We need a small tracked, self-anchoring penetrometer rig for ground investigation crews who can't get a 15-tonne truck into back gardens, embankments and wet fields. Two contractors have agreed to take our first three machines and work them hard, so those have to go out soon and be repairable with parts from ordinary dealers. After that I expect about 40 a year. It must push 147 kN at the standard 20 mm/s and pull 160 kN to get the string back. Full thrust is needed in stiff clay of 100 kPa shear strength; less in softer ground is fine. It must also do dynamic probing with the standard 63.5 kg hammer falling 750 mm, at 15 to 30 blows a minute.

It has to take the rods crews already own, 36 mm by 1 m, with a 10 cm² piezocone whose cable runs up through the string, and now and then 48.3 mm casing. Soundings go to 30 m. Ready to travel, keep it within 2.6 m long, 1.35 m wide, 2.0 m high and 1,350 kg. It should drive at 1.5 km/h or more, climb a 15 degree loading ramp, and be liftable by crane with a four-leg sling. It lives outdoors in rain and mud, carries its own power and feeds a 12 V logger. There must be a stop button wherever somebody stands to work it.

For making it we have what any builder of small construction machines has: foundries and moulders within reach, a machine shop with heat treatment nearby, gear cutters, forgers, plate and tube fabrication, platers and painters, and the usual dealers in engines, hydraulics and electric drives.

The designer's answer:

**What 147 kN does to a one-tonne machine**

The rig weighs about 11 kN, or 11.8 kN with fuel, rods and anchors, so the ground must supply nearly all the reaction. The load cases are:

- Pushing: 147 kN lifts the mast's base.
- Pulling: 160 kN presses it down.
- Probing: 63.5 × 9.81 × 0.75 = 467 J a blow.
- Crane: a 2 g jolt on four sling legs.

**Layout choices**

| Question | Chosen | Alternative | Why it loses |
|---|---|---|---|
| Mast in travel | folds back 65 degrees | fixed upright | 130 mm ground clearance + 1,995 mm mast = 2,125 mm, over the 2.0 m limit |
| Push rams | two, beside the push line | one, above the rod | its barrel would stand on top of a 1 m rod and block the cone's cable |
| Moving member | barrels move, rods stand on the base | barrels fixed, rods move | a crosshead on the rod ends could not come down past the barrels |
| Anchors | two, 335 mm either side | one at one side | 147 kN × 0.335 m = 49 kN m would tip the base |

Folded, the rig is about 2,340 mm long, 1,200 wide and 1,820 high over the instrument box.

**Push unit**

Each ram has an 80 mm bore and a 45 mm rod. The two annuli are 6,870 mm², which gives 147 kN at 215 bar. Raising uses the full bores: 10,050 mm² × 160 bar = 161 kN would leave only 159 kN at the rods, so the relief is set to at least 165 bar, which gives 166 kN. The 1,300 mm stroke leaves 300 mm for adding a 1 m rod, of which the hanging clamp takes 167 mm and the rod's thread 40 mm.

While pushing, the ram rods are in tension and the glands bear straight on the crosshead. While pulling, each rod is a strut carrying 83 kN. Treated as pinned over 1,560 mm, it buckles at 171 kN. The barrel's wall is thinnest at the gland seat, 5.5 mm round an 81 mm bore, and sees 24.5 × 81 / (2 × 5.5) = 180 MPa there at 245 bar.

The crosshead is 144 × 350 × 60 mm. Through its 60 mm anvil bore the stress is 73.5 kN × 118 mm / 50,400 mm³ = 172 MPa. Acetal pads guide it on the column, which carries no thrust.

A slotted push cap and pull clamp let the cone's cable out at the front. For pulling, toothed slips sit in 12 degree bowls, one in the clamp and one in the rod guide.

**Base and anchors**

The base is a box of two 12 mm plates on 10 mm webs, 80 mm high. Between ram and anchor it bends by 73.5 × (335 − 118) = 16 kN m, about 125 MPa at its 220 mm waist.

Each anchor is a lead and three extensions with 100 mm flights, 2.83 m of flight in all. The top 0.17 m or more stays above ground, but the soil at the three joints is sheared too and makes up for it. In 100 kPa clay the sheared cylinder holds π × 0.1 × 2.83 × 100 = 89 kN, against 73.5 kN a side. Two extensions, with 2.18 m of flight, would hold only 68.5 kN. The remaining 5 kN a side would take nearly the rig's whole weight, part of which stays on the tracks. The third extension costs more torque. The 42.4 × 4.5 mm core is stressed to 137 MPa. A forked lock swings in under the anchor's collar, so the drive never carries the hold-down force.

Pulling presses each 135 mm foot down with up to 43 kN, about 3 MPa, while clay of 100 kPa bears about 5.5 × 100 = 550 kPa. So a steel plate of 345 × 400 × 15 mm goes under each foot, notched to clear the anchor. Its 0.13 m² press 43 / 0.13 = 330 kPa, it bends at about 140 MPa across the notch, and it weighs 16 kg.

**Hammer**

Two roller chains carry a cross bar that lifts the hammer's hook and slips off it at the top wheel. The motor's 40 N m on a 40.6 mm sprocket radius lifts 985 N against 623 N. One bar on a 2,032 mm loop at 850 mm/s gives 25 blows a minute. The anvil floats 60 mm over a polyurethane spring, so a blow goes into the rods and not into the rams.

**Drives: needed against given**

| Drive | Needed | Given |
|---|---|---|
| Tracks, 15 degree ramp | 11.8 kN × (0.26 + 0.10 rolling) = 4.2 kN | 2 × 600 N m / 0.1375 m = 8.7 kN |
| Fold | under 5 kN m, estimated | 31.4 kN × at least 300 mm = 9.4 kN m |
| Legs, pulling | 41 kN each, plus the mast's weight | 50 mm stage at 220 bar = 43 kN, which leaves 2 kN a leg for the weight; each leg's load is to be measured |
| Anchor feed | pitch 118 mm at 45 rpm = 88 mm/s | 80 mm/s, so the spindle is held to 40 rpm; 7.6 kN down |
| Anchor spindle | depends on the ground, up to about 2.2 kN m in 100 kPa clay | 1,000 N m through a 4:1 gearbox |

A test at 20 mm/s takes 8.2 l/min. Above 170 bar the larger pump is unloaded and the smaller still gives 14 l/min. Just below that, both take 35 × 170 / (600 × 0.85) = 11.7 kW of the engine's 13 kW; if it stalls on test, the larger must unload sooner.

**Lifting it folded**

Two sling legs take lugs on the mast's base and two take holes in the guard posts. At 30 degrees from plumb a leg carries 6.8 kN. That bends each tower post by 3.4 kN m where it leaves the chassis wall. A 60 × 30 × 3 tube would see 453 MPa there, and a solid 60 × 30 bar 190 MPa. At 45 degrees, which is the limit for the sling, the bar would see about 290 MPa. But two legs can end up with the whole load, which doubles these stresses past yield. So that length is solid 60 × 60 bar, which brings them back to 190 and 290 MPa with two legs. The bars' welds to the chassis wall, the tubes above them, the console deck and the guard posts still have to be worked out for two legs.

**Pieces and processes at 40 a year**

This volume pays for no moulds or forging dies, and the first machines can't wait for them.

| Pieces | Material | Process | What it asks of the shape |
|---|---|---|---|
| Chassis walls, base plates, lugs, spreader plates | S355 | laser cut, welded | flat outlines; tubes pass through cut windows |
| Trays, tank, console, covers | S235 | laser, press brake | one thickness each, open bends |
| Column, posts, arm | S355 tube and solid bar | sawn, drilled, welded | stock sections |
| Hinge tube, pivot bosses | S355 | turned or sawn, bored in line after welding | stock left in the bores |
| Crosshead, pull clamp | 42CrMo4 | milled | reached from few sides |
| Hammer, anvil | 42CrMo4 | turned, struck faces hardened | round |
| Ram barrels | S355 honed tube | sawn, mouth bored after welding | gland seat runs past the lower port |
| Anchor locks | 450 HB wear steel | laser cut | flat fork |
| Guide and wear pads | acetal | milled | replaceable, shimmed on the anchor carriages |
| Instrument box | aluminium 5052 | laser, brake, welded | 2 mm sheet, 6 mm lid |

Engine, pumps, valves, motors, gearboxes, tracks, leg, fold and feed cylinders, auger flights, slips, chains and seals are bought.

**Hoses and cables**

The mast's supply loops under the hinge and runs up the column. Lines to the crosshead roll in an energy chain of radius 100 mm, whose bend rises only half the stroke. Anchor hoses arch above their moving feed cylinders. A draw-wire encoder reads depth.

**Assembly and service**

Weld and paint the chassis, then fit the tracks, tank and power pack. Build the mast aside with rams, hammer and anchor carriages, pin it on, then connect the hoses. Trays, anchors and box go on last. A track comes off after its idler is drawn back. The tank is cleaned through a bolted hatch.

**Check against the brief**

| Target | Verdict |
|---|---|
| 147 kN at 20 mm/s | met by calculation: 245 bar would give 168 kN, so the relief, about 215 bar, is set by the thrust measured at the cap; the speed takes 8.2 of 14 l/min |
| Full thrust in 100 kPa clay | to be tested for torque and hold: by calculation the anchors hold 2 × 89 = 178 kN, where two extensions a side would hold 137 kN and miss it |
| 160 kN pull | met by the rams by calculation, not yet shown for the legs: at 165 bar the rams give 166 kN but also lift about 2 kN of crosshead and hammer, which leaves 164 kN at the rods, less what seal friction and return pressure take, so the relief is set by the pull measured at the clamp; the rear legs' load must be worked out, and above 43 kN their relief raised toward 250 bar, 49 kN; on 100 kPa clay only with the spreader plates, which come with the rig; the slotted clamp is to be tested |
| 63.5 kg, 750 mm, 15–30 blows/min | met on firm ground, 25 a minute, but fewer while the rams take the hammer's oil to follow the rods; the rate in soft ground and the spring are to be tested |
| 36 mm rods, cone cable, casing | met: 93 mm stays free over a new rod, and the 14 mm cable plug passes the 16 mm bore; the casing is a single 755 mm length |
| 30 m depth | to be tested; it depends on soil friction |
| 2.6 × 1.35 × 2.0 m | met: 2.34 × 1.20 × 1.82 m |
| 1,350 kg | 1,100 kg nominal, about 1,200 kg estimated with fuel, anchors and four rods; to be weighed |
| 1.5 km/h, 15 degrees | met by calculation: 1.8 km/h, twice the pull needed; grip and folded balance on the ramp are to be tested |
| Four-leg crane lift | missed until the posts' welds and the tower above their bars are worked out for two legs, then to be tested with a proof load; the calculation, up to 45 degrees from plumb, covers only the posts' solid length, and the tube above it relies on the welded console sides |
| 12 V for the logger | met: fan, solenoids, logger and follow valve take 16.2 of the alternator's 20 A |
| Rain and mud | open: the stop buttons are IP65, but the fuse box, isolator, fan, solenoids, logger and depth encoder need a rating too, then a spray test |
| Dealers' parts | open: the bought units have types and sizes, but makers' numbers must still be chosen from dealers' stock |
| Stop buttons | met at the console, front tray, mast levers and logger box; without the fourth, whoever works the logger would have none in reach |

Trade-offs, and what they leave open:

- With the mast upright the balance point is close to the front rollers. The legs go down before the crosshead rises, and the rig travels only folded. Interlocks must stop the tracks unless the mast is folded, and the crosshead's lift until the legs bear; the balance with the legs up has to be weighed.
- Nothing interlocks the anchor feeds while folded, when the trays' load is in their way. An interlock must hold them still until the mast is upright.
- The tray has slots for seven rods, so most of a 30 m string travels separately. So do the third extensions and the spreader plates, which have no place on the rig.
- Torque in stiff ground may limit the anchors before their holding force does. At 100 kPa on flights and core an anchor would take about 2.2 kN m; smeared clay grips less, but above 1,000 N m the drive must grow, and the core too well before 1.9 kN m, where it yields.

**Open points**

- The model below still lacks the interlocks, a tower fit for two sling legs, the spreader plates and the two third extensions. The plates have to be drawn with their notches; the extensions are two more of the same part. For the interlocks, the switches that sense the mast and the legs, and the valves they close, have to be chosen and placed.
- The interlocks, the tower, the plates, the balance, the legs' load and the anchors' torque hold up its release; the rest must be settled by delivery.

design.py (build123d, millimetres) builds the pieces and their assembly, and ends with product, the parts list, where each made piece names the folder of its shop programs. Its other words: bodies: what moves as one, the first standing still; joins: how the copies of a body hold; joints: a tree, each at 0 in the pose drawn; stops: copies that meet at the end of a range; loops: pins that close a linkage; couples: gears, screws, belts and cables; followers: pushed along until they touch; cables: drawn only; order: each copy with the way it comes from, and how far; show: about six seconds of the product at work; in_place: wound, tied or threaded where it sits; yearly: how many are made in a year; spec: the ratings, loads, sizes and flows of such a product; turn: leaves its place by turning; drives: what moves each axis; tools: tool points with their payload; unit: two parts of one bought reducer or screw. Part 1 of 6:

FILE: design.py
"""Tracked self-anchoring penetrometer rig, 147 kN, with its mast folded for travel."""
from functools import cache
from math import acos, atan2, cos, degrees, dist, hypot, pi, radians, sin, sqrt, tan

from build123d import *


X, Y, Z = Vector(1, 0, 0), Vector(0, 1, 0), Vector(0, 0, 1)
CUT, KEEP = Mode.SUBTRACT, Mode.INTERSECT
SIDES = (-1, 1)  # left, right
G38, G34, G1 = 16.66, 26.44, 33.25  # ISO 228 pipe threads G3/8, G3/4 and G1
PITCH = {5: 0.8, 6: 1, 8: 1.25, 10: 1.5, 12: 1.75, 16: 2, 20: 2.5, 22: 1.5, 27: 3, 36: 2, G38: 1.337, G34: 1.814, G1: 2.309}
TAP_DRILL = {5: 4.2, 6: 5, 8: 6.8, 10: 8.5, 12: 10.2, 16: 14, 20: 17.5, 36: 34, G38: 15.25, G34: 24.75, G1: 31}

# Undercarriage. Wheels are (x, z, radius); box sections are (width, height, wall).
TRACK_Y, TRACK_W, TRACK_LINKS = 380, 180, 37  # gauge
CARCASS, TREAD, GUIDE_LUG = 20, 12, 22
SPROCKET, IDLER, FRONT_ROLLER = (487, 167, 135), (-472, 245, 76), (-375, 118, 86)
ROLLER_X, ROLLER_Z, ROLLER_R, ROLLER_W, IDLER_W = (-154, 19, 192), 108, 76, 100, 66
SPROCKET_TEETH, SPROCKET_T, HUB_SPIGOT, HUB_SPAN = 12, 20, 60, (-35, 22)
MOTOR_SHAFT, KEY_W, KEYWAY_TO, MOTOR_BOLTS, MOTOR_PAD_T = 32, 10, 19.3, 48, 12  # DIN 6885 key
BEARING_D, BEARING_BORE, BEARING_W = 52, 25, 15  # 6205-2RS
BEAM_HALF, BEAM_TOP, BEAM_T = 61, 215, 6
HOUSING, HOUSING_X, SLIDER, SLIDER_X, FORK_T = (60, 80, 4.5), (-342, 46), (50, 70, 4), (-388, 2), 8  # the idler draws back 30 to free the track
TENSION_END_T = 16
CROSS_TUBE, CROSS_X = (80, 60, 5), (-280, 280)
MOTOR_TROUGH = 72  # half width and half height of the cross member round the track motors

# Chassis, trays and load
WALL_Y, WALL_T, FLOOR_Z, PAN_T, NOSE_X, HOSE_WAY = 260, 6, 144, 4, -562, (-195, 346)
INSIDE = WALL_Y - WALL_T
BEARER, BEARER_X, BEARER_HALF = (40, 40, 3), (-400, 445), 500
BOLT_SLEEVE = (14, 2.5)  # lets an M8 bolt clamp a hollow section
TRAY_Y, TRAY_HALF, TRAY_X, TRAY_Z, TRAY_T = 421, 159, (-620, 567), (495, 655), 3
TRAY_NOSE, TRAY_BOLT_Y = ((-512, 655), (-620, 605)), (-100, 50)
STOP_Y, STOP_Z = 100, 550
TRIM_T, TRIM_RIVETS = 2, [(x, 640) for x in (-480, -140, 200, 540)]
RACK_X, RACK_TOP, RACK_Z, RACK_HALF, RACK_T = (-70, 268), 912, 700, 158, 8
RACK_BAR, RACK_STEM, STEM_Y = (50, 25, 2.5), (20, 20, 2), 135
STRAP_X, STRAP_W, LASH_Z = 100, 30, 522
FLIGHT_D, FLIGHT_PITCH, FLIGHT_TURNS, CORE, CORE_L = 100, 118, 7.5, (42.4, 4.5), 960
HEX, HEX_PIN, SHANK_L, COLLAR_T, ANCHOR_X, ANCHOR_GAP = 28.6, 13, 44, 12, 510, 96
NECK_L, FLIGHT_FROM, FLIGHT_PHASE = 45, 62, 45  # the lock shuts on the plain neck at any angle of the anchor
EXTENSION_L, EXTENSION_TURNS, COUPLER_D, COUPLER_L = 790, 5.5, 56, 60  # fits between a sunk anchor and the raised spindle
PEG_D, PEG_Y = 28, -69
CASING, CASING_L, CASING_AT, CASING_TILT = (48.3, 4), 755, (552, -546, 812), 7.5
CASING_BEVEL, ADAPTOR_COLLAR, ADAPTOR_STUB = (2.5, 8), 10, 50
CASING_THREAD, THREAD_RELIEF, TOMMY_D = (42, 1.5, 30), 4, 10  # the thread's diameter, pitch and length
ROD_STORE_X, ROD_STORE_Z = -10, TRAY_Z[0] + TRAY_T + 32
ROD_THREAD, ROD_THREAD_L, ROD_BORE = 27, 40, 16  # the rods' tapered thread is drawn parallel
SOUNDING_D, SOUNDING_L, COMB_Y, COMB_X, COMB_T = 36, 1000, [42 * k for k in range(-3, 4)], (-250, 250), 5
ROD_STOP_X, ROD_PAD_T, CONE_PLUG_D, CONE_PLUG_AT = (SOUNDING_L + ROD_THREAD_L) / 2 + 2, 15, 14, (-600, TRAY_Y - 80)
STOP_WAY = ((-330, 475), (-586, 40))  # cable holes in the wall and in the tray
SLIP_STORE, GUIDE_STORE = ((-575, 112), (-575, 30), (-345, 112)), (-130, 50)  # in the left tray
EYE_AT, BUFFER_Z, CLAMP_BOLT, FUSE_BOLTS = (-443, 408), 339, (167, 391), ((247, 424), (304, 424))
TANK_X, TANK_HALF, TANK_H, TANK_T, TANK_BOLTS = -70, (160, 210), 235, 3, (120, 230)
TANK_PORT_Y, SUCTION_Z, SIGHT_Z, DRAIN_X, BAFFLE_Y, TANK_BOSS_L = 140, 40, 195, -110, 75, 18
HATCH_D, HATCH_BORE, HATCH_STACK, HATCH_BOLT_R = 170, 126, (8, 2, 4), 74  # ring, gasket and cover
BATTERY, FUEL_BOLTS = (130, 190, 206), ((170, 420), (360, 420))
FUEL_NECK, FUEL_NECK_D, FUEL_NECK_L, FUEL_NECK_BOLTS = (490, 715), 38, 45, 38
FUEL_SPIGOTS, FUEL_SPIGOT_Z = ((368, -110), (300, -110)), 475  # filler and breather
BED_Z, BED_T, MOUNT_H, CRANK, BELL_L = 234, 8, 25, (790, 0, 385), 100
SILENCER, TAILPIPE = (-35, 195), (-15, 180)  # from the crankshaft
ENGINE_FEET, BELL_BOLTS, PUMP_BOLTS = [(x, s * 130) for x in (25, 195) for s in SIDES], 58, 53.2  # SAE A

# Tower
POST, POST_PATH = (60, 30, 3), ((850, 190), (695, 450), (695, 785), (810, 1110))
POST_BAR = (POST[0], 60, 0)  # the middle length is square bar EN 10059: the rear sling legs bend it over the chassis wall
POST_Y = WALL_Y + POST[1] / 2
PANEL_T, PANEL_BOLTS, REST_Y, REST_T = 5, (80, 310), 182, 8
SHEET_T, CONSOLE_BACK, DECK_X, DECK_Z = 3, ((908, 754), (1004, 1095)), (845, 1065), (1100, 1158)
DECK_HALF = WALL_Y + SHEET_T
TRAVEL_VALVE_X, SPOOL_PITCH, DIAL_AT, ISOLATOR_AT, KEY_AT = 945, 38, (930, 190), (-200, 270), (0, 150)
TRAVEL_VALVE_Y, TRAVEL_VALVE_BOLTS, FOLD_LEVER_Y = -SPOOL_PITCH, 91, -2.5 * SPOOL_PITCH  # fold, a blank, left track, right track
TRAVEL_VALVE_TAPS = [(0, s * TRAVEL_VALVE_BOLTS) for s in SIDES] + [(0, k * SPOOL_PITCH) for k in (-1.5, -0.5, 0.5, 1.5)]  # for its bolts and levers
LEVER_EYE, LEVER_EYE_Z, LEVER_STUD, GATE_Y = 20, 48, 12, FOLD_LEVER_Y + 18
LEVER_LOCK_D, LEVER_LOCK_L, LEVER_PIN, LEVER_PIN_PULL = 12, 22, 6, 9  # indexing plunger M12 x 1.5
HANDLE, HANDLE_LEG, HANDLE_R, HOOP_D, HOOP_LEG, HOOP_R, GUARD_T = (26, 2), 145, 60, 14, 215, 30, 6
COVER_Y, COVER_X, COVER_T, COVER_R, COVER_SCREWS = 270, 1142, 2, 30, [(x, s * 205) for s in SIDES for x in (997, 1019)]
COOLER_Z, COOLER_BOLTS, COOLER_OFF, COOLER_SPACER = 640, (130, 100), 85, (22, 6)

# Mast: z runs up the mast from the underside of its base, x from the push line toward the column.
PIVOT, HINGE, FOLD = (-575, 460), (255, 330), 65
PAST_UPRIGHT = 5  # brings the mast plumb when the legs have raised the nose
HINGE_PIN, HINGE_BUSH, BOSS_Y, BOSS_D, PIN_SCREW_R, HINGE_TUBE, HINGE_BUSH_L = 35, 42, (230, 275), 66, 25.5, (60, 10), 50
HINGE_HALF, NIPPLE = BOSS_Y[0] - 4, 8
FOLD_FOOT, FOLD_HEAD, FOLD_STROKE, FOLD_PIN, CLEVIS_GAP, CLEVIS_T = (300, 300), (250, 700), 425, 30, 41, 12
CLEVIS_LEG = (18, 52)  # width and length of the legs on either side of the cross tube
BASE_H, BASE_T, BASE_HALF, WEB_X, WEB_T = 80, 12, 388, 93, 10
COLUMN, COLUMN_X, COLUMN_TOP, RAIL, RAIL_Z = (100, 120, 5), 150, 1755, (10, 160), (270, 1670)
COLUMN_FOOT_T, COLUMN_BOLT_Y, BASE_RIB = 20, 84, (30, BASE_H - 2 * BASE_T, 114)
COLUMN_BOLTS = [(x, s * COLUMN_BOLT_Y) for x in (118, 194) for s in SIDES]
COLUMN_FRONT, COLUMN_BACK, COLUMN_Z = COLUMN_X - COLUMN[0] / 2, COLUMN_X + COLUMN[0] / 2, BASE_H + COLUMN_FOOT_T
BACK_RAIL, BACK_RAIL_Y, BACK_RAIL_Z, BACK_RAIL_SCREWS, SADDLE_Z = (22, 30, 2), -35, (800, 1700), (850, 1650), 1735
SIDE_SCREWS = ((158, 1400), (158, 1620))
MAST_VALVE_AT, MAST_VALVE_BOLTS, VALVE_ARM_T = (450, 1150), 205, 10  # the levers stand 400 behind the anchors
MAST_VALVE_Y = COLUMN[1] / 2 + VALVE_ARM_T
VALVE_GUARD_X, VALVE_GUARD_T, MAST_STOP = MAST_VALVE_AT[0] - 62, 4, (215, 1375)
CLIP_X, CLIP_Z, DECK_CLIP, CLIP_BORES, CLIP_WALL = 152, (500, 680, 1730), (64, 160), (35, 25), 4  # hose clips
ARM_CLIP, CLIP_ARM_T, ARCH_Z = (235, 1650), 8, 1760  # the right anchor's hoses arch outside the energy chain
HOSE_D, SMALL_HOSE_D, HOSE_R = 17, 12, 100  # EN 857 DN10 and DN6, which bend to 90 and 75 inside
SUCTION_HOSE_D, PUMP_LINE_D = 34, 14
LIFT_LUG, LIFT_HOLE, LIFT_POST = (-150, 150), 28, (868, 1205)  # the lugs on the base
LEG_X, LEG_Y, LEG_STAGE, LEG_OUT, JACK_D, JACK_BOLTS = 180, 320, 170, 20, 73, 34  # each leg bears 42 kN when the rods are pulled
BALL_D, BALL_Z, FOOT_D, FOOT_DROOP, RETAINER_Z, RETAINER_SCREWS = 35, -45, 135, 25, 8.2, 24
RAM_Y, RAM_BORE, RAM_OD, RAM_ROD, STROKE, RAM_BOLTS = 118, 80, 92, 45, 1300, (50, 38)
CROSSHEAD_Z, CROSSHEAD, GLAND_FLANGE, GLAND_L, FLANGE_T = 290, (144, 350, 60), 10, 70, 20
BARREL_Z, BARREL_L, PORT_Z, PORT_ANGLE = CROSSHEAD_Z + CROSSHEAD[2], 1580, (80, 1506), 150
PISTON_Z, PISTON_L, PISTON_SOCKET, SKIRT = BARREL_Z - GLAND_FLANGE + GLAND_L + STROKE, 135, 95, 65
GLAND_SEAT = (81, 92)  # runs past the lower port, so that no seal is pushed across its edge
LEAD_IN, SEAT_RAMP = [(1.5, 0), (0.7, 0.8), (0, 2.7)], [(0.5, 0), (0, 2)]  # (rise, depth): a chamfer, then a ground cone for the seals
ROD_Z, SEAT_D = BASE_H - BASE_T, 70
HEAD_Z, HEAD_T, FACE_BOLT_Y, PAD_BOLTS, PAD_L = BARREL_Z + BARREL_L + 15, 50, 25, (96, 15), 43
LOOP_X, LOOP_Y, LOOP_Z = 235, 166, 630  # centre of the energy chain's bend, which rises half as far as the crosshead
LINK, CHAIN_END_L, CHAIN_END_BOLTS, CHAIN_END_Z = (35, 93), 40, 40, (LOOP_Z + 10, LOOP_Z + STROKE / 2 + 10)  # moving end, fixed end
RAM_LANE, HAMMER_LANE, LEAD_LANE = 14, 30, 4.5  # from the middle of a link
CARRIER_T, CARRIER_BOLT_Y, TROUGH_T, TROUGH_STAY_Z = 6, 136, 2, (945, 1345)
ANVIL_SHANK, ANVIL_BUSH, ANVIL_FLOAT, ANVIL_SET, BUFFER_H = 50, 60, 60, 48, 75  # ISO 22476-2 counts blows of up to 40 mm
PULL_BOLT_Y, PULL_SPACER, PULL_GAP, PULL_T, PULL_RECESS = 60, (26, 4.5), 130, 60, 17
PULL_OUTLINE = [(-48, -80, 30), (35, -80, 20), (87, -35, 20), (87, 35, 20), (35, 80, 20), (-48, 80, 30)]
BOWL_R, BOWL_H, BOWL_ANGLE, FUNNEL_R, SLIP_H = 27, 41, 12, 40, 45  # the cone in which slips grip a rod or the casing
BOWL_TOP = BOWL_R + BOWL_H * tan(radians(BOWL_ANGLE))
PUSH_CAP_D, PUSH_CAP_L, CABLE_SLOT = 120, 35, (12, 27)  # it rests 35 above the pull clamp, and the buffer stops it in 19
CAP_SPIGOT, CAP_FLAT, CAP_NOTCH = (35, 18), 51, PULL_SPACER[0] + 2
LATCH_D, LATCH_L, LATCH_PIN, LATCH_STROKE, LATCH_PLAY = 20, 22, 12, 15, 5  # indexing plungers M20 x 1.5; the latched cap hangs 5 under the crosshead
SWITCHES = [(23, z - CROSSHEAD[2] / 2) for z in (ANVIL_SET - ANVIL_FLOAT, -PUSH_CAP_L - 2)]  # anvil and load switch, from the crosshead's middle
CAP_LATCH = (-27, -CROSSHEAD[2] / 2 - PUSH_CAP_L - LATCH_PLAY - LATCH_PIN / 2)
PAD_SLOT = (COLUMN_FRONT - (RAIL[0] + CROSSHEAD[0]) / 2, RAIL[0] + 0.6, RAIL[1] / 2 - PAD_BOLTS[0] + 0.3)  # middle, width, floor
HAMMER_D, HAMMER_L, HAMMER_Z, DROP, TONGUE_T, TONGUE_BOLTS = 140, 515, 465, 750, 15, ((0, -22), (0, 22))  # 63.5 kg with its tongue
BAR_D, BAR_SEAT, BAR_ANGLE, YOKE_Z, YOKE_T, YOKE_SCREW_ANGLE = 16, 15, 40, 900, 12, 45
BAR_R = (HAMMER_D + BAR_D) / 2 + 0.3
GUIDE_X, GUIDE_HALF, GUIDE_Z, GUIDE_T, GUIDE_PLATE_T = -138, 79, (358, 1955), 4, 8
CHAIN_X, CHAIN_APART, CHAIN_TOP, CHAIN_PITCH, CHAIN_TEETH, CHAIN_RUN = -107, 16, 1885, 12.7, 20, 70  # two chains ISO 606 08B-1
CHAIN_R, CHAIN_FOOT = CHAIN_PITCH / 2 / sin(pi / CHAIN_TEETH), CHAIN_TOP - CHAIN_RUN * CHAIN_PITCH
HOOK_Z, HOOK_T, HOOK_Y, HOOK_NOTCH, OIL_PLUG = CHAIN_TOP + 35 - DROP - ANVIL_SET, 12, (30, 51, 72), 22, (CHAIN_X - 14, -40)
HOOK_L, HAMMER_LATCH_Z = HOOK_Z - HAMMER_Z - HAMMER_L, HOOK_Z + HOOK_NOTCH + ANVIL_FLOAT
ROD_GUIDE_D, ROD_GUIDE_SCREWS, ENCODER_AT = 80, 49, (-75, 100)
WIRE_AT = (ENCODER_AT[0] + 12, ENCODER_AT[1])
ANCHOR_Y, FEED_Y, FEED, FEED_POST_X = 335, 219, 900, 61
FEED_POST, BRIDGE_Z, BRIDGE_T, TIE_Z = (50, 50, 4), 1255, 15, 785
STAY_X, STAY_T, STAY_BOLTS = (162, 218), 12, [(190, y) for y in (145, 220)]
SHOE, SHOE_Z, WEAR_PAD_W, WEAR_PAD_T, WEAR_PEGS, WEAR_PEG_D = (80, 50, 8), (102, 338), 20, 4.7, 90, 12
SHIM_T, SHIMS = 0.5, 4  # none to eight under a pad set it 0.1 to 0.6 off its post at the tightest place
FEED_RAM_Y, FEED_RAM_D, FEED_RAM_L, FEED_NOSE, BRACKET_REACH, WING_T = 223, 46, 1100, 36, 70, 5
SOCKET_D, SOCKET_Z, DRIVE_Z, DRIVE_T, GEARBOX_H, GEARBOX_BOLTS = 100, 104, 210, 15, 115, 53
SOCKET_L, SOCKET_HEX_L, SOCKET_PINS, SOCKET_TURN, GEAR_RATIO = 88, 46, (22, 66), 30, 4
OUTPUT_D, OUTPUT_HEX = 50, 41.3  # 1 5/8 inch auger hexagon
MOTOR_PORTS, ELBOW_L, ELBOW_SPLAY = [(s * 22, 45) for s in SIDES], 70, 40
LOCK_PIVOT, LOCK_T, LOCK_STOP = (82, 28), 20, (-55, ANCHOR_Y - 51.5)
BLOCK, BLOCK_AT, BLOCK_H = (120, 150, 5), (-173, -300), 104
ARM, ARM_Y, ARM_PATH, ARM_PIN = (40, 40, 2.5), -255, ((-207, 203), (-207, 262), (-297, 352), (-297, 1290)), 30
ARM_SOCKET_L, BOX_SLEEVE_L, PIN_COLLAR, FRICTION_T, HORN = 112, 146, 8, 3, (50, 25, 2)
BOX_SLEEVE_D, BOX_NIPPLE_Z = 46, 58
PIVOT_BUSH, STRAP_EYE, LUG_T = (34, 20), (-120, 96), 8
WING_SCREW_Z, JAM_SCREW_Z, CONE_SOCKET_Z = (275, 90), (22, 88), 50
BOX_Y, BOX_BACK, BOX_TOP, BOX_SHELF, BOX_T, BOX_STRAP_Z, BOX_STRAP_W = (-230, 70), -545, 1824, 1455, 2, 1560, 25
BOX_FLOOR, BOX_BROW, LID_T = ((-535, 1334), (-290, 1312), (-156, 1224)), (-186, 1832), 6
SHELF_WAY, BOX_STOP = (-518, BOX_Y[0] + 32), (-250, 1385)  # the stop button sits in the box's side, under the shelf
LIP_W, LIP_T, LIP_RIVETS = 20, 3, (45, 135)
BOX_SIDE = [(BOX_BACK, BOX_FLOOR[0][1]), *BOX_FLOOR, BOX_BROW, (-224, 1848, 10), (-250, BOX_TOP, 10), (BOX_BACK, BOX_TOP)]


# Sketches and features
def outline(points, plane=Plane.XY):
    """A closed outline; a third number rounds that corner."""
    with BuildSketch(plane) as sketch:
        Polygon(*[p[:2] for p in points], align=None)
        for p in points:
            if len(p) > 2 and p[2]:
                fillet(sketch.vertices().sort_by_distance((p[0], p[1], 0))[0], p[2])
    return sketch.sketch


def oblong(x0, x1, y0, y1, r=0):
    return [(x0, y0, r), (x1, y0, r), (x1, y1, r), (x0, y1, r)]


def centred(w, h, r=0, x=0, y=0):
    return oblong(x - w / 2, x + w / 2, y - h / 2, y + h / 2, r)


def polar(r, angle, x=0, y=0):
    return x + r * cos(radians(angle)), y + r * sin(radians(angle))


def hexagon(flats):
    return [polar(flats / sqrt(3), 60 * k) for k in range(6)]


def corners(a, b, x=0, y=0):
    return [(x + i * a, y + j * b) for j in SIDES for i in SIDES]


def folded(path, t, r):
    """The section of a bent sheet: one face follows the path, the metal lies to its left, r is the inside radius."""
    ways = [(Vector(b) - Vector(a)).normalized() for a, b in zip(path, path[1:])]
    near, far = [], []
    for p, a, b in zip(path, ways[:1] + ways, ways + ways[-1:]):
        q, turn = Vector(p) + Z.cross(a + b) * (t / (1 + a.dot(b))), a.cross(b).Z
        radii = (0, 0) if abs(turn) < 1e-6 else (r + t, r) if turn > 0 else (r, r + t)
        near.append((*p, radii[0]))
        far.append((q.X, q.Y, radii[1]))
    return near + far[::-1]


def plate(points, z0, z1, mode=Mode.ADD):
    """An outline in (x, y), extruded along z."""
    extrude(outline(points, Plane.XY.offset(z0)), z1 - z0, dir=Z, mode=mode)


def slab(points, y0, y1, mode=Mode.ADD):
    """An outline in (x, z), extruded along y."""
    extrude(outline(points, Plane.XZ.offset(-y0)), y1 - y0, dir=Y, mode=mode)


def prism(points, x0, x1, mode=Mode.ADD):
    """An outline in (y, z), extruded along x."""
    extrude(outline(points, Plane.YZ.offset(x0)), x1 - x0, dir=X, mode=mode)


def lathe(profile, mode=Mode.ADD):
    """A profile in (radius, z), revolved about z."""
    revolve(outline(profile, Plane.XZ), Axis.Z, mode=mode)


def rounds(d, start, end, places=((0, 0),), axis="z", mode=Mode.ADD):
    """Circles at places in the two other coordinates, extruded along an axis."""
    plane, way = {"x": (Plane.YZ.offset(start), X), "y": (Plane.XZ.offset(-start), Y), "z": (Plane.XY.offset(start), Z)}[axis]
    with BuildSketch(plane) as sketch:
        with Locations(*[tuple(p[:2]) for p in places]):
            Circle(d / 2)
    extrude(sketch.sketch, end - start, dir=way, mode=mode)


def holes(d, start, end, places=((0, 0),), axis="z"):
    rounds(d, start, end, places, axis, CUT)


def tapped(d, start, end, places=((0, 0),), axis="z"):
    """Blind threads, drilled three pitches deeper than they are tapped."""
    holes(d, start, end, places, axis)
    holes(TAP_DRILL[d], start, end + 3 * PITCH[d] * (1 if end > start else -1), places, axis)


def ring(d, bore, length):
    with BuildPart() as p:
        rounds(d, 0, length)
        holes(bore, 0, length)
    return p.part


def round_tube(section, length):
    return ring(section[0], section[0] - 2 * section[1], length)


def box_tube(section, length, start=0, end=0):
    """A hollow section along z (with no wall, a flat bar), its ends mitred by so many degrees."""
    w, h, wall = section
    a, b = w * tan(radians(start)), w * tan(radians(end))
    with BuildPart() as p:
        plate(centred(w, h, 1.5 * wall), -w, length + w)
        if wall:
            plate(centred(w - 2 * wall, h - 2 * wall, 0.5 * wall), -w, length + w, CUT)
        slab([(-w, -a), (w, a), (w, length + b), (-w, length - b)], -h, h, KEEP)
    return p.part


def lean(a, b):
    return degrees(atan2(b[0] - a[0], b[1] - a[1]))


def mitred(section, path, k, first=0):
    """Length k of a mitred run of hollow section."""
    leans = [lean(a, b) for a, b in zip(path, path[1:])]
    halves = [first, *((b - a) / 2 for a, b in zip(leans, leans[1:])), 0]
    return box_tube(section, dist(path[k], path[k + 1]), halves[k], -halves[k + 1])


def wrap(wheels, out):
    """The face inside a band that lies so far outside the wheels, which are listed anticlockwise."""
    pairs = list(zip(wheels, wheels[1:] + wheels[:1]))
    normals = [degrees(atan2(b[1] - a[1], b[0] - a[0]) - acos((a[2] - b[2]) / dist(a[:2], b[:2]))) for a, b in pairs]
    with BuildSketch() as sketch:
        with BuildLine():
            for (a, b), before, after in zip(pairs, normals[-1:] + normals, normals):
                ThreePointArc(*[polar(a[2] + out, before + (after - before) % 360 * f, *a[:2]) for f in (0, 0.5, 1)])
                Line(polar(a[2] + out, after, *a[:2]), polar(b[2] + out, after, *b[:2]))
        make_face()
    return sketch.sketch


def hoop(d, wall, half, leg, r):
    """A U of rod or tube: legs along x, so far to each side."""
    with BuildPart() as p:
        with BuildLine() as path:
            FilletPolyline((0, -half), (leg, -half), (leg, half), (0, half), radius=r)
        with BuildSketch(Plane((0, -half, 0), z_dir=X)):
            Circle(d / 2)
            if wall:
                Circle(d / 2 - wall, mode=CUT)
        sweep(path=path.wire())
    return p.part


# Places
def at(x, y, z, way=Z):
    """A place whose z points along way."""
    return Plane((x, y, z), x_dir=Z if abs(way.X) > 0.99 else X, z_dir=way).location


def along(a, b, y=0):
    """A place at a, in (x, z), whose z points to b."""
    return Pos(a[0], y, a[1]) * Rot(0, lean(a, b), 0)


def point(place, x=0, y=0, z=0):
    return (place * Pos(x, y, z)).position


def side_view(v):
    return v.X, v.Z


MAST = Pos(PIVOT[0], 0, PIVOT[1]) * Rot(0, FOLD, 0) * Pos(-HINGE[0], 0, -HINGE[1])
UP, BACK = point(MAST, z=1) - point(MAST), point(MAST, x=1) - point(MAST)
FOLD_EYE = side_view(point(MAST, FOLD_HEAD[0], 0, FOLD_HEAD[1]))
FOLD_RAM, FOLD_SHUT = along(FOLD_FOOT, FOLD_EYE), dist(FOLD_FOOT, FOLD_EYE)
PANEL = along(*POST_PATH[2:]) * Pos(-POST[0] / 2 - PANEL_T, 0, 0)
CONSOLE = along(*CONSOLE_BACK)
LID = along(BOX_FLOOR[2], BOX_BROW)
LIP = along(*BOX_FLOOR[1:], BOX_Y[0] - LIP_T)
NECK_WAY = Vector(0, 1, 1).normalized()
BARS = corners(*polar(BAR_R, BAR_ANGLE))
LEGS = corners(LEG_X, LEG_Y)
FEED_POSTS = corners(FEED_POST_X, FEED_Y)
HATCH_BOLTS = [polar(HATCH_BOLT_R, 60 * k) for k in range(6)]
WEAR_SEATS = [Pos(0, SHOE[0] / 2, (SHOE_Z[1] - SHOE_Z[0]) / 2) * Rot(0, 0, 90 * k) * at(-7 * k, SHOE[2] - SHOE[0] / 2, 0, Y) for k in (-1, 0, 1)]
YOKE_SCREWS = [Pos(0, s * RAM_Y, 0) * Rot(0, 0, s * YOKE_SCREW_ANGLE) * at(RAM_OD / 2 + 12, 0, 0, X) for s in SIDES]
CLIP_TABS = [bore / 2 + 12 for bore in CLIP_BORES]
CLIP_HIGHS = [bore / 2 + CLIP_WALL for bore in CLIP_BORES]
ANCHOR_Z = RACK_Z + FLIGHT_D / 2
NEST = sqrt(((FLIGHT_D + CORE[0]) / 2) ** 2 - (ANCHOR_GAP / 2) ** 2)
STACK = [(-TRAY_Y + ANCHOR_GAP * k / 2, ANCHOR_Z + NEST * (k % 2)) for k in (-2, 0, 2, -1, 1)]
CASING_SLOPE, CASING_HALF = tan(radians(CASING_TILT)), CASING[0] / 2 / cos(radians(CASING_TILT))
STRAP_TOP = CASING_AT[2] + (CASING_AT[0] - STRAP_X + STRAP_W / 2) * CASING_SLOPE + CASING_HALF
STRAP_RISE = ((-TRAY_Y - TRAY_HALF - 17, LASH_Z + 62), (CASING_AT[1] - 26, STRAP_TOP))

# Standard parts
FLATS = {6: 10, 8: 13, 10: 16, 12: 18, 16: 24, 20: 30}


def shank(d, length):
    lathe([(0, 0), (d / 2, 0), (d / 2, 0.6 - length), (d / 2 - 0.6, -length), (0, -length)])


def hex_head(d, high):
    flats = FLATS[d]
    plate(hexagon(flats), 0, high)
    lathe([(0, 0), (flats / 2, 0), (flats * 0.58, flats / 16), (flats * 0.58, high - flats / 16), (flats / 2, high), (0, high)], KEEP)


@cache
def hex_bolt(d, length):
    with BuildPart() as p:
        hex_head(d, {6: 4, 8: 5.3, 10: 6.4, 12: 7.5, 16: 10}[d])
        shank(d, length)
    return p.part


@cache
def cap_screw(d, length):
    head, key = {5: (8.5, 4), 6: (10, 5), 8: (13, 6), 10: (16, 8), 12: (18, 10), 16: (24, 14), 20: (30, 17)}[d]
    with BuildPart() as p:
        rounds(head, 0, d)
        plate(hexagon(key), 0.45 * d, d, CUT)
        shank(d, length)
    return p.part


@cache
def nut(d, locking=True):
    high = {8: 6.8, 10: 8.4, 12: 10.8, 16: 14.8, 20: 18}[d]
    with BuildPart() as p:
        hex_head(d, high)
        if locking:
            rounds(0.9 * FLATS[d], high, high + 0.3 * d)
        holes(d, 0, 2 * d)
    return p.part


def make_rivet():
    grip = TRAY_T + TRIM_T
    with BuildPart() as p:
        lathe([(0, 2.4), (2, 2), (3.5, 0), (2, 0), (2, -grip), (3.5, -grip), (2, -grip - 2), (0, -grip - 2.4)])
    return p.part


def eye_bolt(d):  # DIN 580
    with BuildPart() as p:
        rounds(2.5 * d, 0, 0.75 * d)
        with Locations(at(0, 0, 2.3 * d, Y)):
            Torus(1.75 * d, d / 2)
        shank(d, 1.7 * d)
    return p.part


def make_lifting_ring():  # lashes the rig to a truck; a crane takes it by the base's lugs and the guard posts
    with BuildPart() as p:
        Torus(24, 5)
    return p.part


def hose_clip(size):  # its screw stands at the origin and the hoses run along y
    bore, middle = CLIP_BORES[size], [(-CLIP_TABS[size], CLIP_HIGHS[size])]
    with BuildPart() as p:
        plate(oblong(-CLIP_TABS[size], 9, -10, 10), 0, CLIP_WALL)
        rounds(bore + 2 * CLIP_WALL, -10, 10, middle, "y")
        holes(bore, -10, 10, middle, "y")
        holes(6.6, 0, CLIP_WALL)
    return p.part


def make_grease_nipple():  # DIN 71412 A
    with BuildPart() as p:
        lathe([(0, -5.5), (NIPPLE / 2, -5.5), (NIPPLE / 2, 3), (2.2, 5), (3.2, 7.5), (2, 10), (0, 10)])
        plate(hexagon(9), 0, 3)
    return p.part


# Undercarriage
def make_track():
    wheels = [SPROCKET, IDLER, FRONT_ROLLER]
    line = wrap(wheels, 2.5).wire()
    first = line.param_at_point((SPROCKET[0] + SPROCKET[2] + 2.5, SPROCKET[1], 0))

    def row(points, phase):
        """One outline at every link: x along the band, y outward from its inner face."""
        with BuildSketch() as sketch:
            for k in range(TRACK_LINKS):
                f = (first + (k + phase) / TRACK_LINKS) % 1
                spot, out = line @ f, Z.cross(line % f)
                out *= 1 if out.dot(spot - Vector(0, SPROCKET[1])) > 0 else -1
                Polygon(*[spot + out.cross(Z) * x + out * (y - 2.5) for x, y, *_ in points], align=None)
        return sketch.sketch

    tread = [(-24, CARCASS - 5), (24, CARCASS - 5), (17, CARCASS + TREAD), (-17, CARCASS + TREAD)]
    guide = [(-9, -GUIDE_LUG), (9, -GUIDE_LUG), (17, 3), (-17, 3)]
    with BuildPart() as p:
        extrude(Plane.XZ * wrap(wheels, CARCASS), TRACK_W / 2, both=True)
        extrude(Plane.XZ * wrap(wheels, 0), TRACK_W / 2, both=True, mode=CUT)
        extrude(Plane.XZ * row(oblong(-18, 18, -5, CARCASS + 2), 0), 12, both=True, mode=CUT)  # windows between the steel inserts
        for s in SIDES:
            extrude(Plane.XZ.offset(-s * 14) * row(tread, 0.25 * s), TRACK_W / 2 - 14, dir=Y * s)
            extrude(Plane.XZ.offset(-s * 13) * row(guide, 0.5), 15, dir=Y * s)
        split(bisect_by=Plane.XY)
    return p.part


def make_beam_left_half():  # two halves welded along the top make one track beam
    with BuildPart() as p:
        prism(folded([(0, BEAM_TOP), (-BEAM_HALF, BEAM_TOP), (-BEAM_HALF, 60)], BEAM_T, 14), -440, 330)
        slab([(-368, 220), (-368, 194), (-384, 194, 8), (-425, 140, 20), (-425, 100, 20), (-395, 74, 20), (262, 74, 20), (318, 92, 8), (303, 194), (303, 220)], -70, 70, KEEP)
        holes(13, -70, 70, [FRONT_ROLLER, *((x, ROLLER_Z) for x in ROLLER_X)], "y")
    return p.part


def make_beam_right_half():
    with BuildPart() as p:
        mirror(make_beam_left_half(), Plane.XZ)
    return p.part


def bearing_seats(half):
    r, waist, floor = BEARING_D / 2 - 0.01, BEARING_D / 2 - 3, half - BEARING_W  # M7
    return [(r + 0.5, half), (r, half - 0.5), (r, floor), (waist, floor), (waist, -floor), (r, -floor), (r, 0.5 - half), (r + 0.5, -half)]


def make_roller(r=ROLLER_R):
    half, waist = ROLLER_W / 2, r - GUIDE_LUG - 3
    rim = [(waist, 31), (r, 31), (r, half - 3), (r - 3, half)]
    with BuildPart() as p:
        lathe([*((a, -b) for a, b in rim[::-1]), *rim, *bearing_seats(half)])
    return p.part


def make_front_roller():
    return make_roller(FRONT_ROLLER[2])


def make_idler():
    rim = [(IDLER[2], 8), (IDLER[2] - 3, 11), (36, 11), (36, IDLER_W / 2 - 1), (35, IDLER_W / 2)]
    with BuildPart() as p:
        lathe([*((a, -b) for a, b in rim[::-1]), *rim, *bearing_seats(IDLER_W / 2)])
    return p.part


def make_roller_axle(half=BEAM_HALF - BEAM_T, wheel=ROLLER_W):
    r, shoulder = BEARING_BORE / 2 + 0.005, wheel / 2 - BEARING_W  # k6
    end = [(r + 3, shoulder), (r, shoulder), (r, half - 1), (r - 1, half), (0, half)]
    with BuildPart() as p:
        lathe([*((a, -b) for a, b in end[::-1]), *end])
        for s in SIDES:
            tapped(12, s * half, s * (half - 22))
    return p.part


def make_idler_axle():
    return make_roller_axle(SLIDER[1] / 2, IDLER_W)


def make_roller_spacer():  # between the inner ring and the beam
    return ring(32, BEARING_BORE + 0.3, BEAM_HALF - BEAM_T - ROLLER_W / 2 - 0.3)


def make_idler_spacer():
    return ring(33, BEARING_BORE + 0.3, 1.5)


def make_sprocket():
    root = SPROCKET[2]
    with BuildPart() as p:
        with BuildSketch():
            Circle(root)
            with PolarLocations(root, SPROCKET_TEETH):
                Polygon((-4, -15), (17, -7), (17, 7), (-4, 15), align=None)
            with PolarLocations(80, 4, 67):
                Circle(27, mode=CUT)
            Circle(HUB_SPIGOT / 2 + 0.15, mode=CUT)
        extrude(amount=SPROCKET_T / 2, both=True)
    return p.part


def make_sprocket_hub():
    (a, b), r, seat = HUB_SPAN, MOTOR_SHAFT / 2, HUB_SPIGOT / 2
    with BuildPart() as p:
        lathe([(r + 1, a), (36, a), (37, a + 1), (37, -SPROCKET_T / 2), (seat, -SPROCKET_T / 2), (seat, b - 1), (seat - 1, b), (r, b), (r, a + 1)])
        plate(oblong(0, KEYWAY_TO, -KEY_W / 2, KEY_W / 2), a, b, CUT)
    return p.part


def make_hub_cap():
    return ring(58, 13, 6)


def make_track_motor():
    with BuildPart() as p:
        plate(centred(130, 130, 16), 0, 16)
        lathe([(0, -170), (46, -170), (52, -164), (52, 16), (44, 16), (42, 68), (0, 68)])
        plate(oblong(-51, 0, -10, 10), -160, -100)
        holes(13.5, 0, 16, corners(MOTOR_BOLTS, MOTOR_BOLTS))
        holes(40.1, 0, 68)
    return p.part


def make_track_shaft():
    end = HUB_SPAN[1] - 2
    with BuildPart() as p:
        rounds(40, WALL_Y + MOTOR_PAD_T - TRACK_Y + 0.1, HUB_SPAN[0])
        rounds(MOTOR_SHAFT - 0.02, HUB_SPAN[0], end)
        plate(oblong(0, KEYWAY_TO - 0.3, 0.01 - KEY_W / 2, KEY_W / 2 - 0.01), end - 50, end - 5)
        holes(12, end - 26, end)
    return p.part


def make_motor_pad():
    with BuildPart() as p:
        plate(centred(136, 136, 18), 0, MOTOR_PAD_T)
        holes(104.4, 0, MOTOR_PAD_T)
        holes(12, 0, MOTOR_PAD_T, corners(MOTOR_BOLTS, MOTOR_BOLTS))
    return p.part


def make_tensioner_housing():
    return box_tube(HOUSING, HOUSING_X[1] - HOUSING_X[0])


def make_tensioner_end():
    with BuildPart() as p:
        plate(centred(*HOUSING[:2], 6), 0, TENSION_END_T)
        holes(16, 0, TENSION_END_T)
    return p.part


def make_tensioner_slider():
    return box_tube(SLIDER, SLIDER_X[1] - SLIDER_X[0])


def make_slider_plug():
    with BuildPart() as p:
        plate(centred(SLIDER[0] - 5, SLIDER[1] - 5, 4), 0, 8)
    return p.part


def make_idler_fork():
    with BuildPart() as p:
        plate([(-34, -22, 14), (10, -28), (100, -28), (100, 28), (10, 28), (-34, 22, 14)], 0, FORK_T)
        holes(13, 0, FORK_T)
    return p.part


# Chassis
def make_cross_tube():
    return box_tube(CROSS_TUBE, 2 * (TRACK_Y - BEAM_HALF))


def make_chassis_wall():
    t, top = WALL_T / 2, TRAY_Z[0] + 12
    with BuildPart() as p:
        slab([(-570, 297, 20), (-440, 132, 20), (385, 132, 20), (412, 88, 20), (565, 88, 20), (640, 220, 40), (1020, 220, 8), (1020, 300, 20), (800, 320),
              (712, 455), (712, top, 8), (-620, top, 40), (-620, 420, 30), (-570, 395, 20)], -t, t)
        for x in CROSS_X:
            slab(centred(CROSS_TUBE[0] + 0.4, CROSS_TUBE[1] + 0.4, 5, x, FLOOR_Z + CROSS_TUBE[1] / 2 - 0.2), -t, t, CUT)
        for x in BEARER_X:
            slab(centred(BEARER[0] + 0.4, BEARER[1] + 0.4, 4, x, TRAY_Z[0] - BEARER[1] / 2 + 0.2), -t, t, CUT)
        for d, places in ((BOSS_D + 0.4, [PIVOT]), (108, [SPROCKET]), (14, corners(MOTOR_BOLTS, MOTOR_BOLTS, *SPROCKET[:2])), (13, [EYE_AT, CLAMP_BOLT, STOP_WAY[0]]),
                          (6.6, FUSE_BOLTS), (9, FUEL_BOLTS)):
            holes(d, -t, t, places, "y")
    return p.part


def make_belly_pan():
    with BuildPart() as p:
        slab(folded([(NOSE_X, 385), (NOSE_X, 300), (-436, FLOOR_Z - PAN_T), (380, FLOOR_Z - PAN_T)], PAN_T, 6), -INSIDE, INSIDE)
        holes(9, 0, FLOOR_Z, corners(*TANK_BOLTS, TANK_X))
        holes(20, 0, FLOOR_Z, [(-380, 0), (170, 0)])  # drains
        holes(60, 0, FLOOR_Z, [(TANK_X + DRAIN_X, 0)])  # for the oil tank's plug
        holes(13, NOSE_X, NOSE_X + PAN_T, [(0, BUFFER_Z)], "x")
        holes(56, NOSE_X, NOSE_X + PAN_T, [HOSE_WAY], "x")
    return p.part


def make_motor_trough():  # ties the walls behind the motor pads, and takes the overhang of the sprockets
    (x, z, _), half = SPROCKET, MOTOR_TROUGH
    with BuildPart() as p:
        slab(folded([(x - half, z + half), (x - half, z - half), (x + half, z - half), (x + half, z + half)], PAN_T, 6), -INSIDE, INSIDE)
        holes(30, 0, z, [(x, k * 150) for k in (-1, 0, 1)])  # drains
    return p.part


def make_engine_bed():
    with BuildPart() as p:
        plate(oblong(740, 1050, -INSIDE, INSIDE, 6), BED_Z - BED_T, BED_Z)
        holes(8, 0, BED_Z, [(CRANK[0] + x, y) for x, y in ENGINE_FEET])
        holes(9, 0, BED_Z, COVER_SCREWS)
    return p.part


def make_cover_bracket():
    back = COVER_X - COVER_T
    with BuildPart() as p:
        slab(folded([(985, BED_Z), (1040, BED_Z), (back, 316), (back, 385)], BED_T, 10), -30, 30)
        holes(8, 0, BED_Z + BED_T, [(x, 0) for x, _ in COVER_SCREWS[:2]])
    return p.part


def make_tray_bearer():
    with BuildPart() as p:
        add(box_tube(BEARER, 2 * BEARER_HALF))
        holes(BOLT_SLEEVE[0] + 0.1, -30, 30, [(0, BEARER_HALF + s * (TRAY_Y + y)) for s in SIDES for y in TRAY_BOLT_Y], "y")
    return p.part


def make_bearer_plug(section=BEARER):
    w, h, wall = section
    with BuildPart() as p:
        plate(centred(w, h, 1.5 * wall), 0, 4)
        fillet(p.edges().group_by(Axis.Z)[-1], 2)
        plate(centred(w - 2 * wall + 0.06, h - 2 * wall + 0.06, 0.5 * wall), -14, 0)
        plate(centred(w - 4 * wall, h - 4 * wall, 1), -14, 0, CUT)
    return p.part


def make_bearer_sleeve():
    return round_tube(BOLT_SLEEVE, BEARER[1])


def make_post_sleeve():
    return round_tube(BOLT_SLEEVE, POST[0])


def make_pivot_boss(bore=HINGE_PIN):  # the pair is bored in line after welding
    long, r, mouth = BOSS_Y[1] - BOSS_Y[0], bore / 2, HINGE_PIN / 2 + 1
    with BuildPart() as p:
        lathe([(r, 0), (BOSS_D / 2 - 1, 0), (BOSS_D / 2, 1), (BOSS_D / 2, long), (mouth, long), (r, long + r - mouth)])
        tapped(6, long, long - 14, [(0, s * PIN_SCREW_R) for s in SIDES])
    return p.part


def make_hinge_pin():
    r = HINGE_PIN / 2 - 0.02
    with BuildPart() as p:
        lathe([(0, -105), (r - 2, -105), (r, -101), (r, 0), (BOSS_D / 2, 0), (BOSS_D / 2, 7), (BOSS_D / 2 - 1, 8), (0, 8)])
        holes(6.6, 0, 8, [(0, s * PIN_SCREW_R) for s in SIDES])
        holes(NIPPLE, 0, 8)
        holes(TAP_DRILL[NIPPLE], -64, 0)  # grease way
        holes(4, -r, r, [(0, -60)], "x")
    return p.part


def make_upright_buffer():
    with BuildPart() as p:
        rounds(60, 0, 55)
        holes(12, 0, 24)
    return p.part


def make_chassis_clevis():  # straddles the cross tube, and is welded to its top and both its sides
    foot, x = FLOOR_Z + CROSS_TUBE[1] - FOLD_FOOT[1], CROSS_X[1] - FOLD_FOOT[0]
    half, toe = CROSS_TUBE[0] / 2 + CLEVIS_LEG[0], foot - CLEVIS_LEG[1]
    with BuildPart() as p:
        plate([(x - half, foot, 30), (x - half, toe, 6), (x + half, toe, 6), (x + half, -10, 30), (30, 34, 28), (-36, 34, 28)], 0, CLEVIS_T)
        plate(centred(CROSS_TUBE[0] + 1, CROSS_TUBE[1], 7, x, foot - CROSS_TUBE[1] / 2), 0, CLEVIS_T, CUT)
        holes(FOLD_PIN + 0.2, 0, CLEVIS_T)
    return p.part


def make_clevis_pin():
    r, long = FOLD_PIN / 2 - 0.03, CLEVIS_GAP + 2 * CLEVIS_T
    with BuildPart() as p:
        lathe([(0, -6), (19, -6), (20, -5), (20, 0), (r, 0), (r, long - 1), (r - 1, long), (0, long)])
        tapped(12, long, long - 22)
    return p.part


def make_pin_keeper():
    return ring(40, 13, 6)


def make_fold_barrel():
    with BuildPart() as p:
        rounds(54, -20, 20, axis="y")
        plate(centred(36, 36), 15, 50)
        rounds(60, 50, FOLD_SHUT - 70)
        plate(oblong(20, 62, -22, 22, 3), 70, 150)  # overcentre valve
        holes(FOLD_PIN, -20, 20, axis="y")
        holes(30.1, 62, FOLD_SHUT)
    return p.part


def make_fold_rod():
    with BuildPart() as p:
        rounds(54, -20, 20, axis="y")
        rounds(30, 66 - FOLD_SHUT, -18)
        holes(FOLD_PIN, -20, 20, axis="y")
    return p.part


# Power pack
def make_tank_bottom():
    (a, b), (_, ear) = TANK_HALF, TANK_BOLTS
    with BuildPart() as p:
        slab(folded([(-a, TANK_H + 5), (-a, 0), (a, 0), (a, TANK_H + 5)], TANK_T, 3), -b - 5, b + 5)
        plate(centred(2 * a - 40, 2 * ear + 28, 8), 0, TANK_T)
        holes(9, 0, TANK_T, corners(*TANK_BOLTS))
        holes(36, 0, a, [(0, SUCTION_Z)], "x")
        holes(30, -a, 0, [(0, SIGHT_Z)], "x")
        holes(30, 0, TANK_T, [(DRAIN_X, 0)])
    return p.part


def make_tank_top():
    a, b = TANK_HALF[0] - TANK_T, TANK_HALF[1]
    with BuildPart() as p:
        prism(folded([(b, TANK_T), (b, TANK_H), (-b, TANK_H), (-b, TANK_T)], TANK_T, 3), -a, a)
        slab(oblong(-a, a, TANK_T, TANK_H + 20, 3), -b, b, KEEP)
        holes(30, 100, TANK_H, [(0, s * TANK_PORT_Y) for s in SIDES])
        holes(HATCH_BORE, 100, TANK_H)
    return p.part


def make_tank_baffle():  # returning oil goes round its front end
    with BuildPart() as p:
        slab(oblong(-70, TANK_HALF[0] - TANK_T, TANK_T, SIGHT_Z - 15, 12), 0, TANK_T)
    return p.part


def make_tank_boss():  # G3/4
    return ring(42, G34, TANK_BOSS_L)


def make_suction_boss():  # G1
    return ring(50, G1, TANK_BOSS_L)


def hatch(t, bolt_hole, bore=HATCH_BORE):
    with BuildPart() as p:
        rounds(HATCH_D, 0, t)
        holes(bolt_hole, 0, t, HATCH_BOLTS)
        if bore:
            holes(bore, 0, t)
    return p.part


def make_hatch_ring():
    return hatch(HATCH_STACK[0], 6)


def make_hatch_gasket():
    return hatch(HATCH_STACK[1], 6.6)


def make_hatch_cover():  # the tank is cleaned through it
    return hatch(HATCH_STACK[2], 6.6, 0)


def make_drain_plug():  # DIN 908
    with BuildPart() as p:
        lathe([(0, -12), (G34 / 2, -12), (G34 / 2, 0), (16, 0), (16, 4), (0, 4)])
        plate(hexagon(12), -4, 4, CUT)
    return p.part


def make_sight_glass():
    with BuildPart() as p:
        rounds(G34, -10, 0)
        plate(hexagon(32), 0, 8)
        holes(20, 6, 8)
    return p.part


def make_filler():
    with BuildPart() as p:
        lathe([(0, -14), (G34 / 2, -14), (G34 / 2, 0), (19, 0), (19, 14), (36, 14, 3), (36, 50, 8), (0, 50)])
    return p.part


def make_return_filter():  # its pipe ends well under the oil's level
    with BuildPart() as p:
        lathe([(0, -14), (G34 / 2, -14), (G34 / 2, 0), (40, 0, 3), (40, 40), (46, 42), (46, 150, 12), (0, 150)])
        rounds(22, -195, -14)
        holes(20, -195, 0)
    return p.part


def make_suction_strainer():  # 35 l/min pass at 1.1 m/s
    with BuildPart() as p:
        lathe([(0, -140), (15, -140), (15, -14), (G1 / 2, -14), (G1 / 2, 0), (14.5, 0), (14.5, 30), (0, 30)])
        plate(hexagon(41), 0, 10)
        holes(26, -136, 30)
    return p.part


def make_battery():
    with BuildPart() as p:
        plate(centred(*BATTERY[:2], 6), 0, BATTERY[2])
        rounds(16, BATTERY[2], BATTERY[2] + 16, [(45, s * 65) for s in SIDES])
    return p.part


def make_battery_tray():
    with BuildPart() as p:
        plate(oblong(-BATTERY[0] / 2 - 8, BATTERY[0] / 2 + 7, -BATTERY[1] / 2 - 10, BATTERY[1] / 2 + 10, 10), 0, 6)
        plate(centred(BATTERY[0] + 0.4, BATTERY[1] + 0.4, 5), 0, 6, CUT)
    return p.part


def make_battery_clamp():
    with BuildPart() as p:
        prism(folded([(0, 62), (0, 0), (BATTERY[1] + 24, 0), (BATTERY[1] + 24, -30)], SHEET_T, 3), -20, 20)
        holes(13, 0, SHEET_T, [(0, CLAMP_BOLT[1] - FLOOR_Z - BATTERY[2])], "y")
    return p.part

def make_fuel_tank():
    with BuildPart() as p:
        slab(oblong(125, 405, FLOOR_Z + CROSS_TUBE[1], 445, 20), -185, 0)
        for d, spigot in zip((FUEL_NECK_D, 8), FUEL_SPIGOTS):
            rounds(d, 445, FUEL_SPIGOT_Z, [spigot])
        holes(8, -14, 0, FUEL_BOLTS, "y")
    return p.part


def make_fuel_neck():  # stands outside the hull, over the rod tray and its drains
    r = FUEL_NECK_D / 2
    with BuildPart() as pipe:
        lathe([(0, -FUEL_NECK_L), (r, -FUEL_NECK_L), (r, FUEL_NECK_L), (30, FUEL_NECK_L), (30, FUEL_NECK_L + 22, 5), (0, FUEL_NECK_L + 22)])
    with BuildPart() as p:
        slab(centred(2 * FUEL_NECK_BOLTS + 24, 80, 20), 0, SHEET_T)
        add(at(0, 0, 0, NECK_WAY) * pipe.part)
        holes(9, 0, SHEET_T, [(s * FUEL_NECK_BOLTS, 0) for s in SIDES], "y")
    return p.part


def make_fuse_box():
    with BuildPart() as p:
        slab(oblong(232, 320, 394, 454, 5), 0, 42)
        holes(6, 0, 12, FUSE_BOLTS, "y")
    return p.part


def make_engine():  # bought, its outside
    foot = BED_Z + MOUNT_H - CRANK[2]
    with BuildPart() as cylinder:
        plate(oblong(40, 170, -45, 45, 14), 60, 215)
        for k in range(6):
            plate(oblong(28, 182, -58, 58, 16), 118 + 16 * k, 124 + 16 * k)
    with BuildPart() as p:
        plate(oblong(0, 220, -150, 150, 12), foot, foot + 10)
        prism(oblong(-100, 100, foot + 5, 100, 24), 0, 215)
        for s in SIDES:
            add(Rot(-s * 45, 0, 0) * cylinder.part)
        prism([(-150, -80, 50), (150, -80, 50), (195, 130, 40), (100, 230, 40), (-100, 230, 40), (-195, 130, 40)], 200, 275)  # blower housing
        rounds(190, 275, 312, [(0, 30)], "x")
        plate(oblong(60, 150, -30, 30, 8), 90, 240)
        plate(oblong(25, 255, -120, 120, 40), 240, 308)  # air cleaner
        rounds(70, 50, 200, [(128, -25)], "x")  # starter
        rounds(25.4, -48, 0, axis="x")
        prism(oblong(-3.17, 3.17, 0, 15.4), -46, -10)
        holes(8, 0, 18, corners(BELL_BOLTS, BELL_BOLTS), "x")
        holes(9, foot, foot + 10, ENGINE_FEET)
    return p.part


def make_engine_mount():
    with BuildPart() as p:
        rounds(40, 0, MOUNT_H)
        shank(8, 10)
        holes(8, MOUNT_H - 11, MOUNT_H)
    return p.part


def make_rocker_cover():
    with BuildPart() as p:
        extrude(outline(centred(112, 92, 16)), 40, taper=12)
        fillet(p.edges().group_by(Axis.Z)[-1], 5)
    return p.part


def make_silencer():  # its tailpipe ends outside the tower
    with BuildPart() as p:
        rounds(90, -150, 150, [SILENCER], "y")
        rounds(28, 150, 305, [TAILPIPE], "y")
        rounds(28, 90, SILENCER[1], [(SILENCER[0], s * 105) for s in SIDES])
        rounds(24, SILENCER[0], 28, [(s * 105, 110) for s in SIDES], "x")
        rounds(16, -160, -150, [SILENCER], "y")
        holes(24, 150, 305, [TAILPIPE], "y")
    return p.part


def make_silencer_shield():
    x, z = SILENCER
    with BuildPart() as p:
        rounds(110, -161, 150, [SILENCER], "y")
        holes(108, -160, 150, [SILENCER], "y")
        slab(oblong(x - 30, x + 30, z - 60, z), -160, 150, CUT)
        for k in range(-4, 5):  # warm air leaves toward the engine's cooling blast
            prism(centred(12, 36, 5, 30 * k, z + 20), x + 20, x + 60, CUT)
    return p.part


def make_bell_housing():
    with BuildPart() as p:
        lathe([(50, 0), (95, 0), (95, 10), (62, 10), (58, 80), (68, 80), (68, BELL_L), (41.3, BELL_L), (41.3, 80), (50, 72)])
        holes(9, 0, 10, corners(BELL_BOLTS, BELL_BOLTS))
        holes(10, BELL_L - 18, BELL_L, [(0, s * PUMP_BOLTS) for s in SIDES])
    return p.part


def make_coupling():
    with BuildPart() as p:
        rounds(65, 8, 90)
        holes(25.4, 8, 48)
        holes(19.05, 56, 90)
        plate(oblong(0, 15.6, -3.18, 3.18), 8, 48, CUT)
        plate(oblong(0, 11.8, -2.4, 2.4), 56, 90, CUT)
    return p.part


def make_pump():  # SAE A flange
    with BuildPart() as p:
        plate([(-58, 0, 44), (0, -92, 12), (58, 0, 44), (0, 92, 12)], 0, 12)
        rounds(82.55, -6, 0)
        rounds(19.05, -44, 0)
        plate(oblong(0, 11.6, -2.38, 2.38), -42, -12)
        plate(centred(84, 72, 10), 12, 190)
        for z in (26, 112):
            plate(centred(100, 84, 16), z, z + 62)
        holes(11, 0, 12, [(0, s * PUMP_BOLTS) for s in SIDES])
    return p.part


def make_oil_cooler():
    with BuildPart() as p:
        prism(centred(300, 236, 8), -50, 0)
        rounds(190, 0, 20, axis="x")
        rounds(80, 20, 40, axis="x")
        for k in range(-5, 6):
            prism(centred(230, 8, 0, 0, 18 * k), -50, -42, CUT)
        holes(8, -16, 0, corners(*COOLER_BOLTS), "x")
    return p.part


def spools(count):
    return [SPOOL_PITCH * (k - (count - 1) / 2) for k in range(count)]
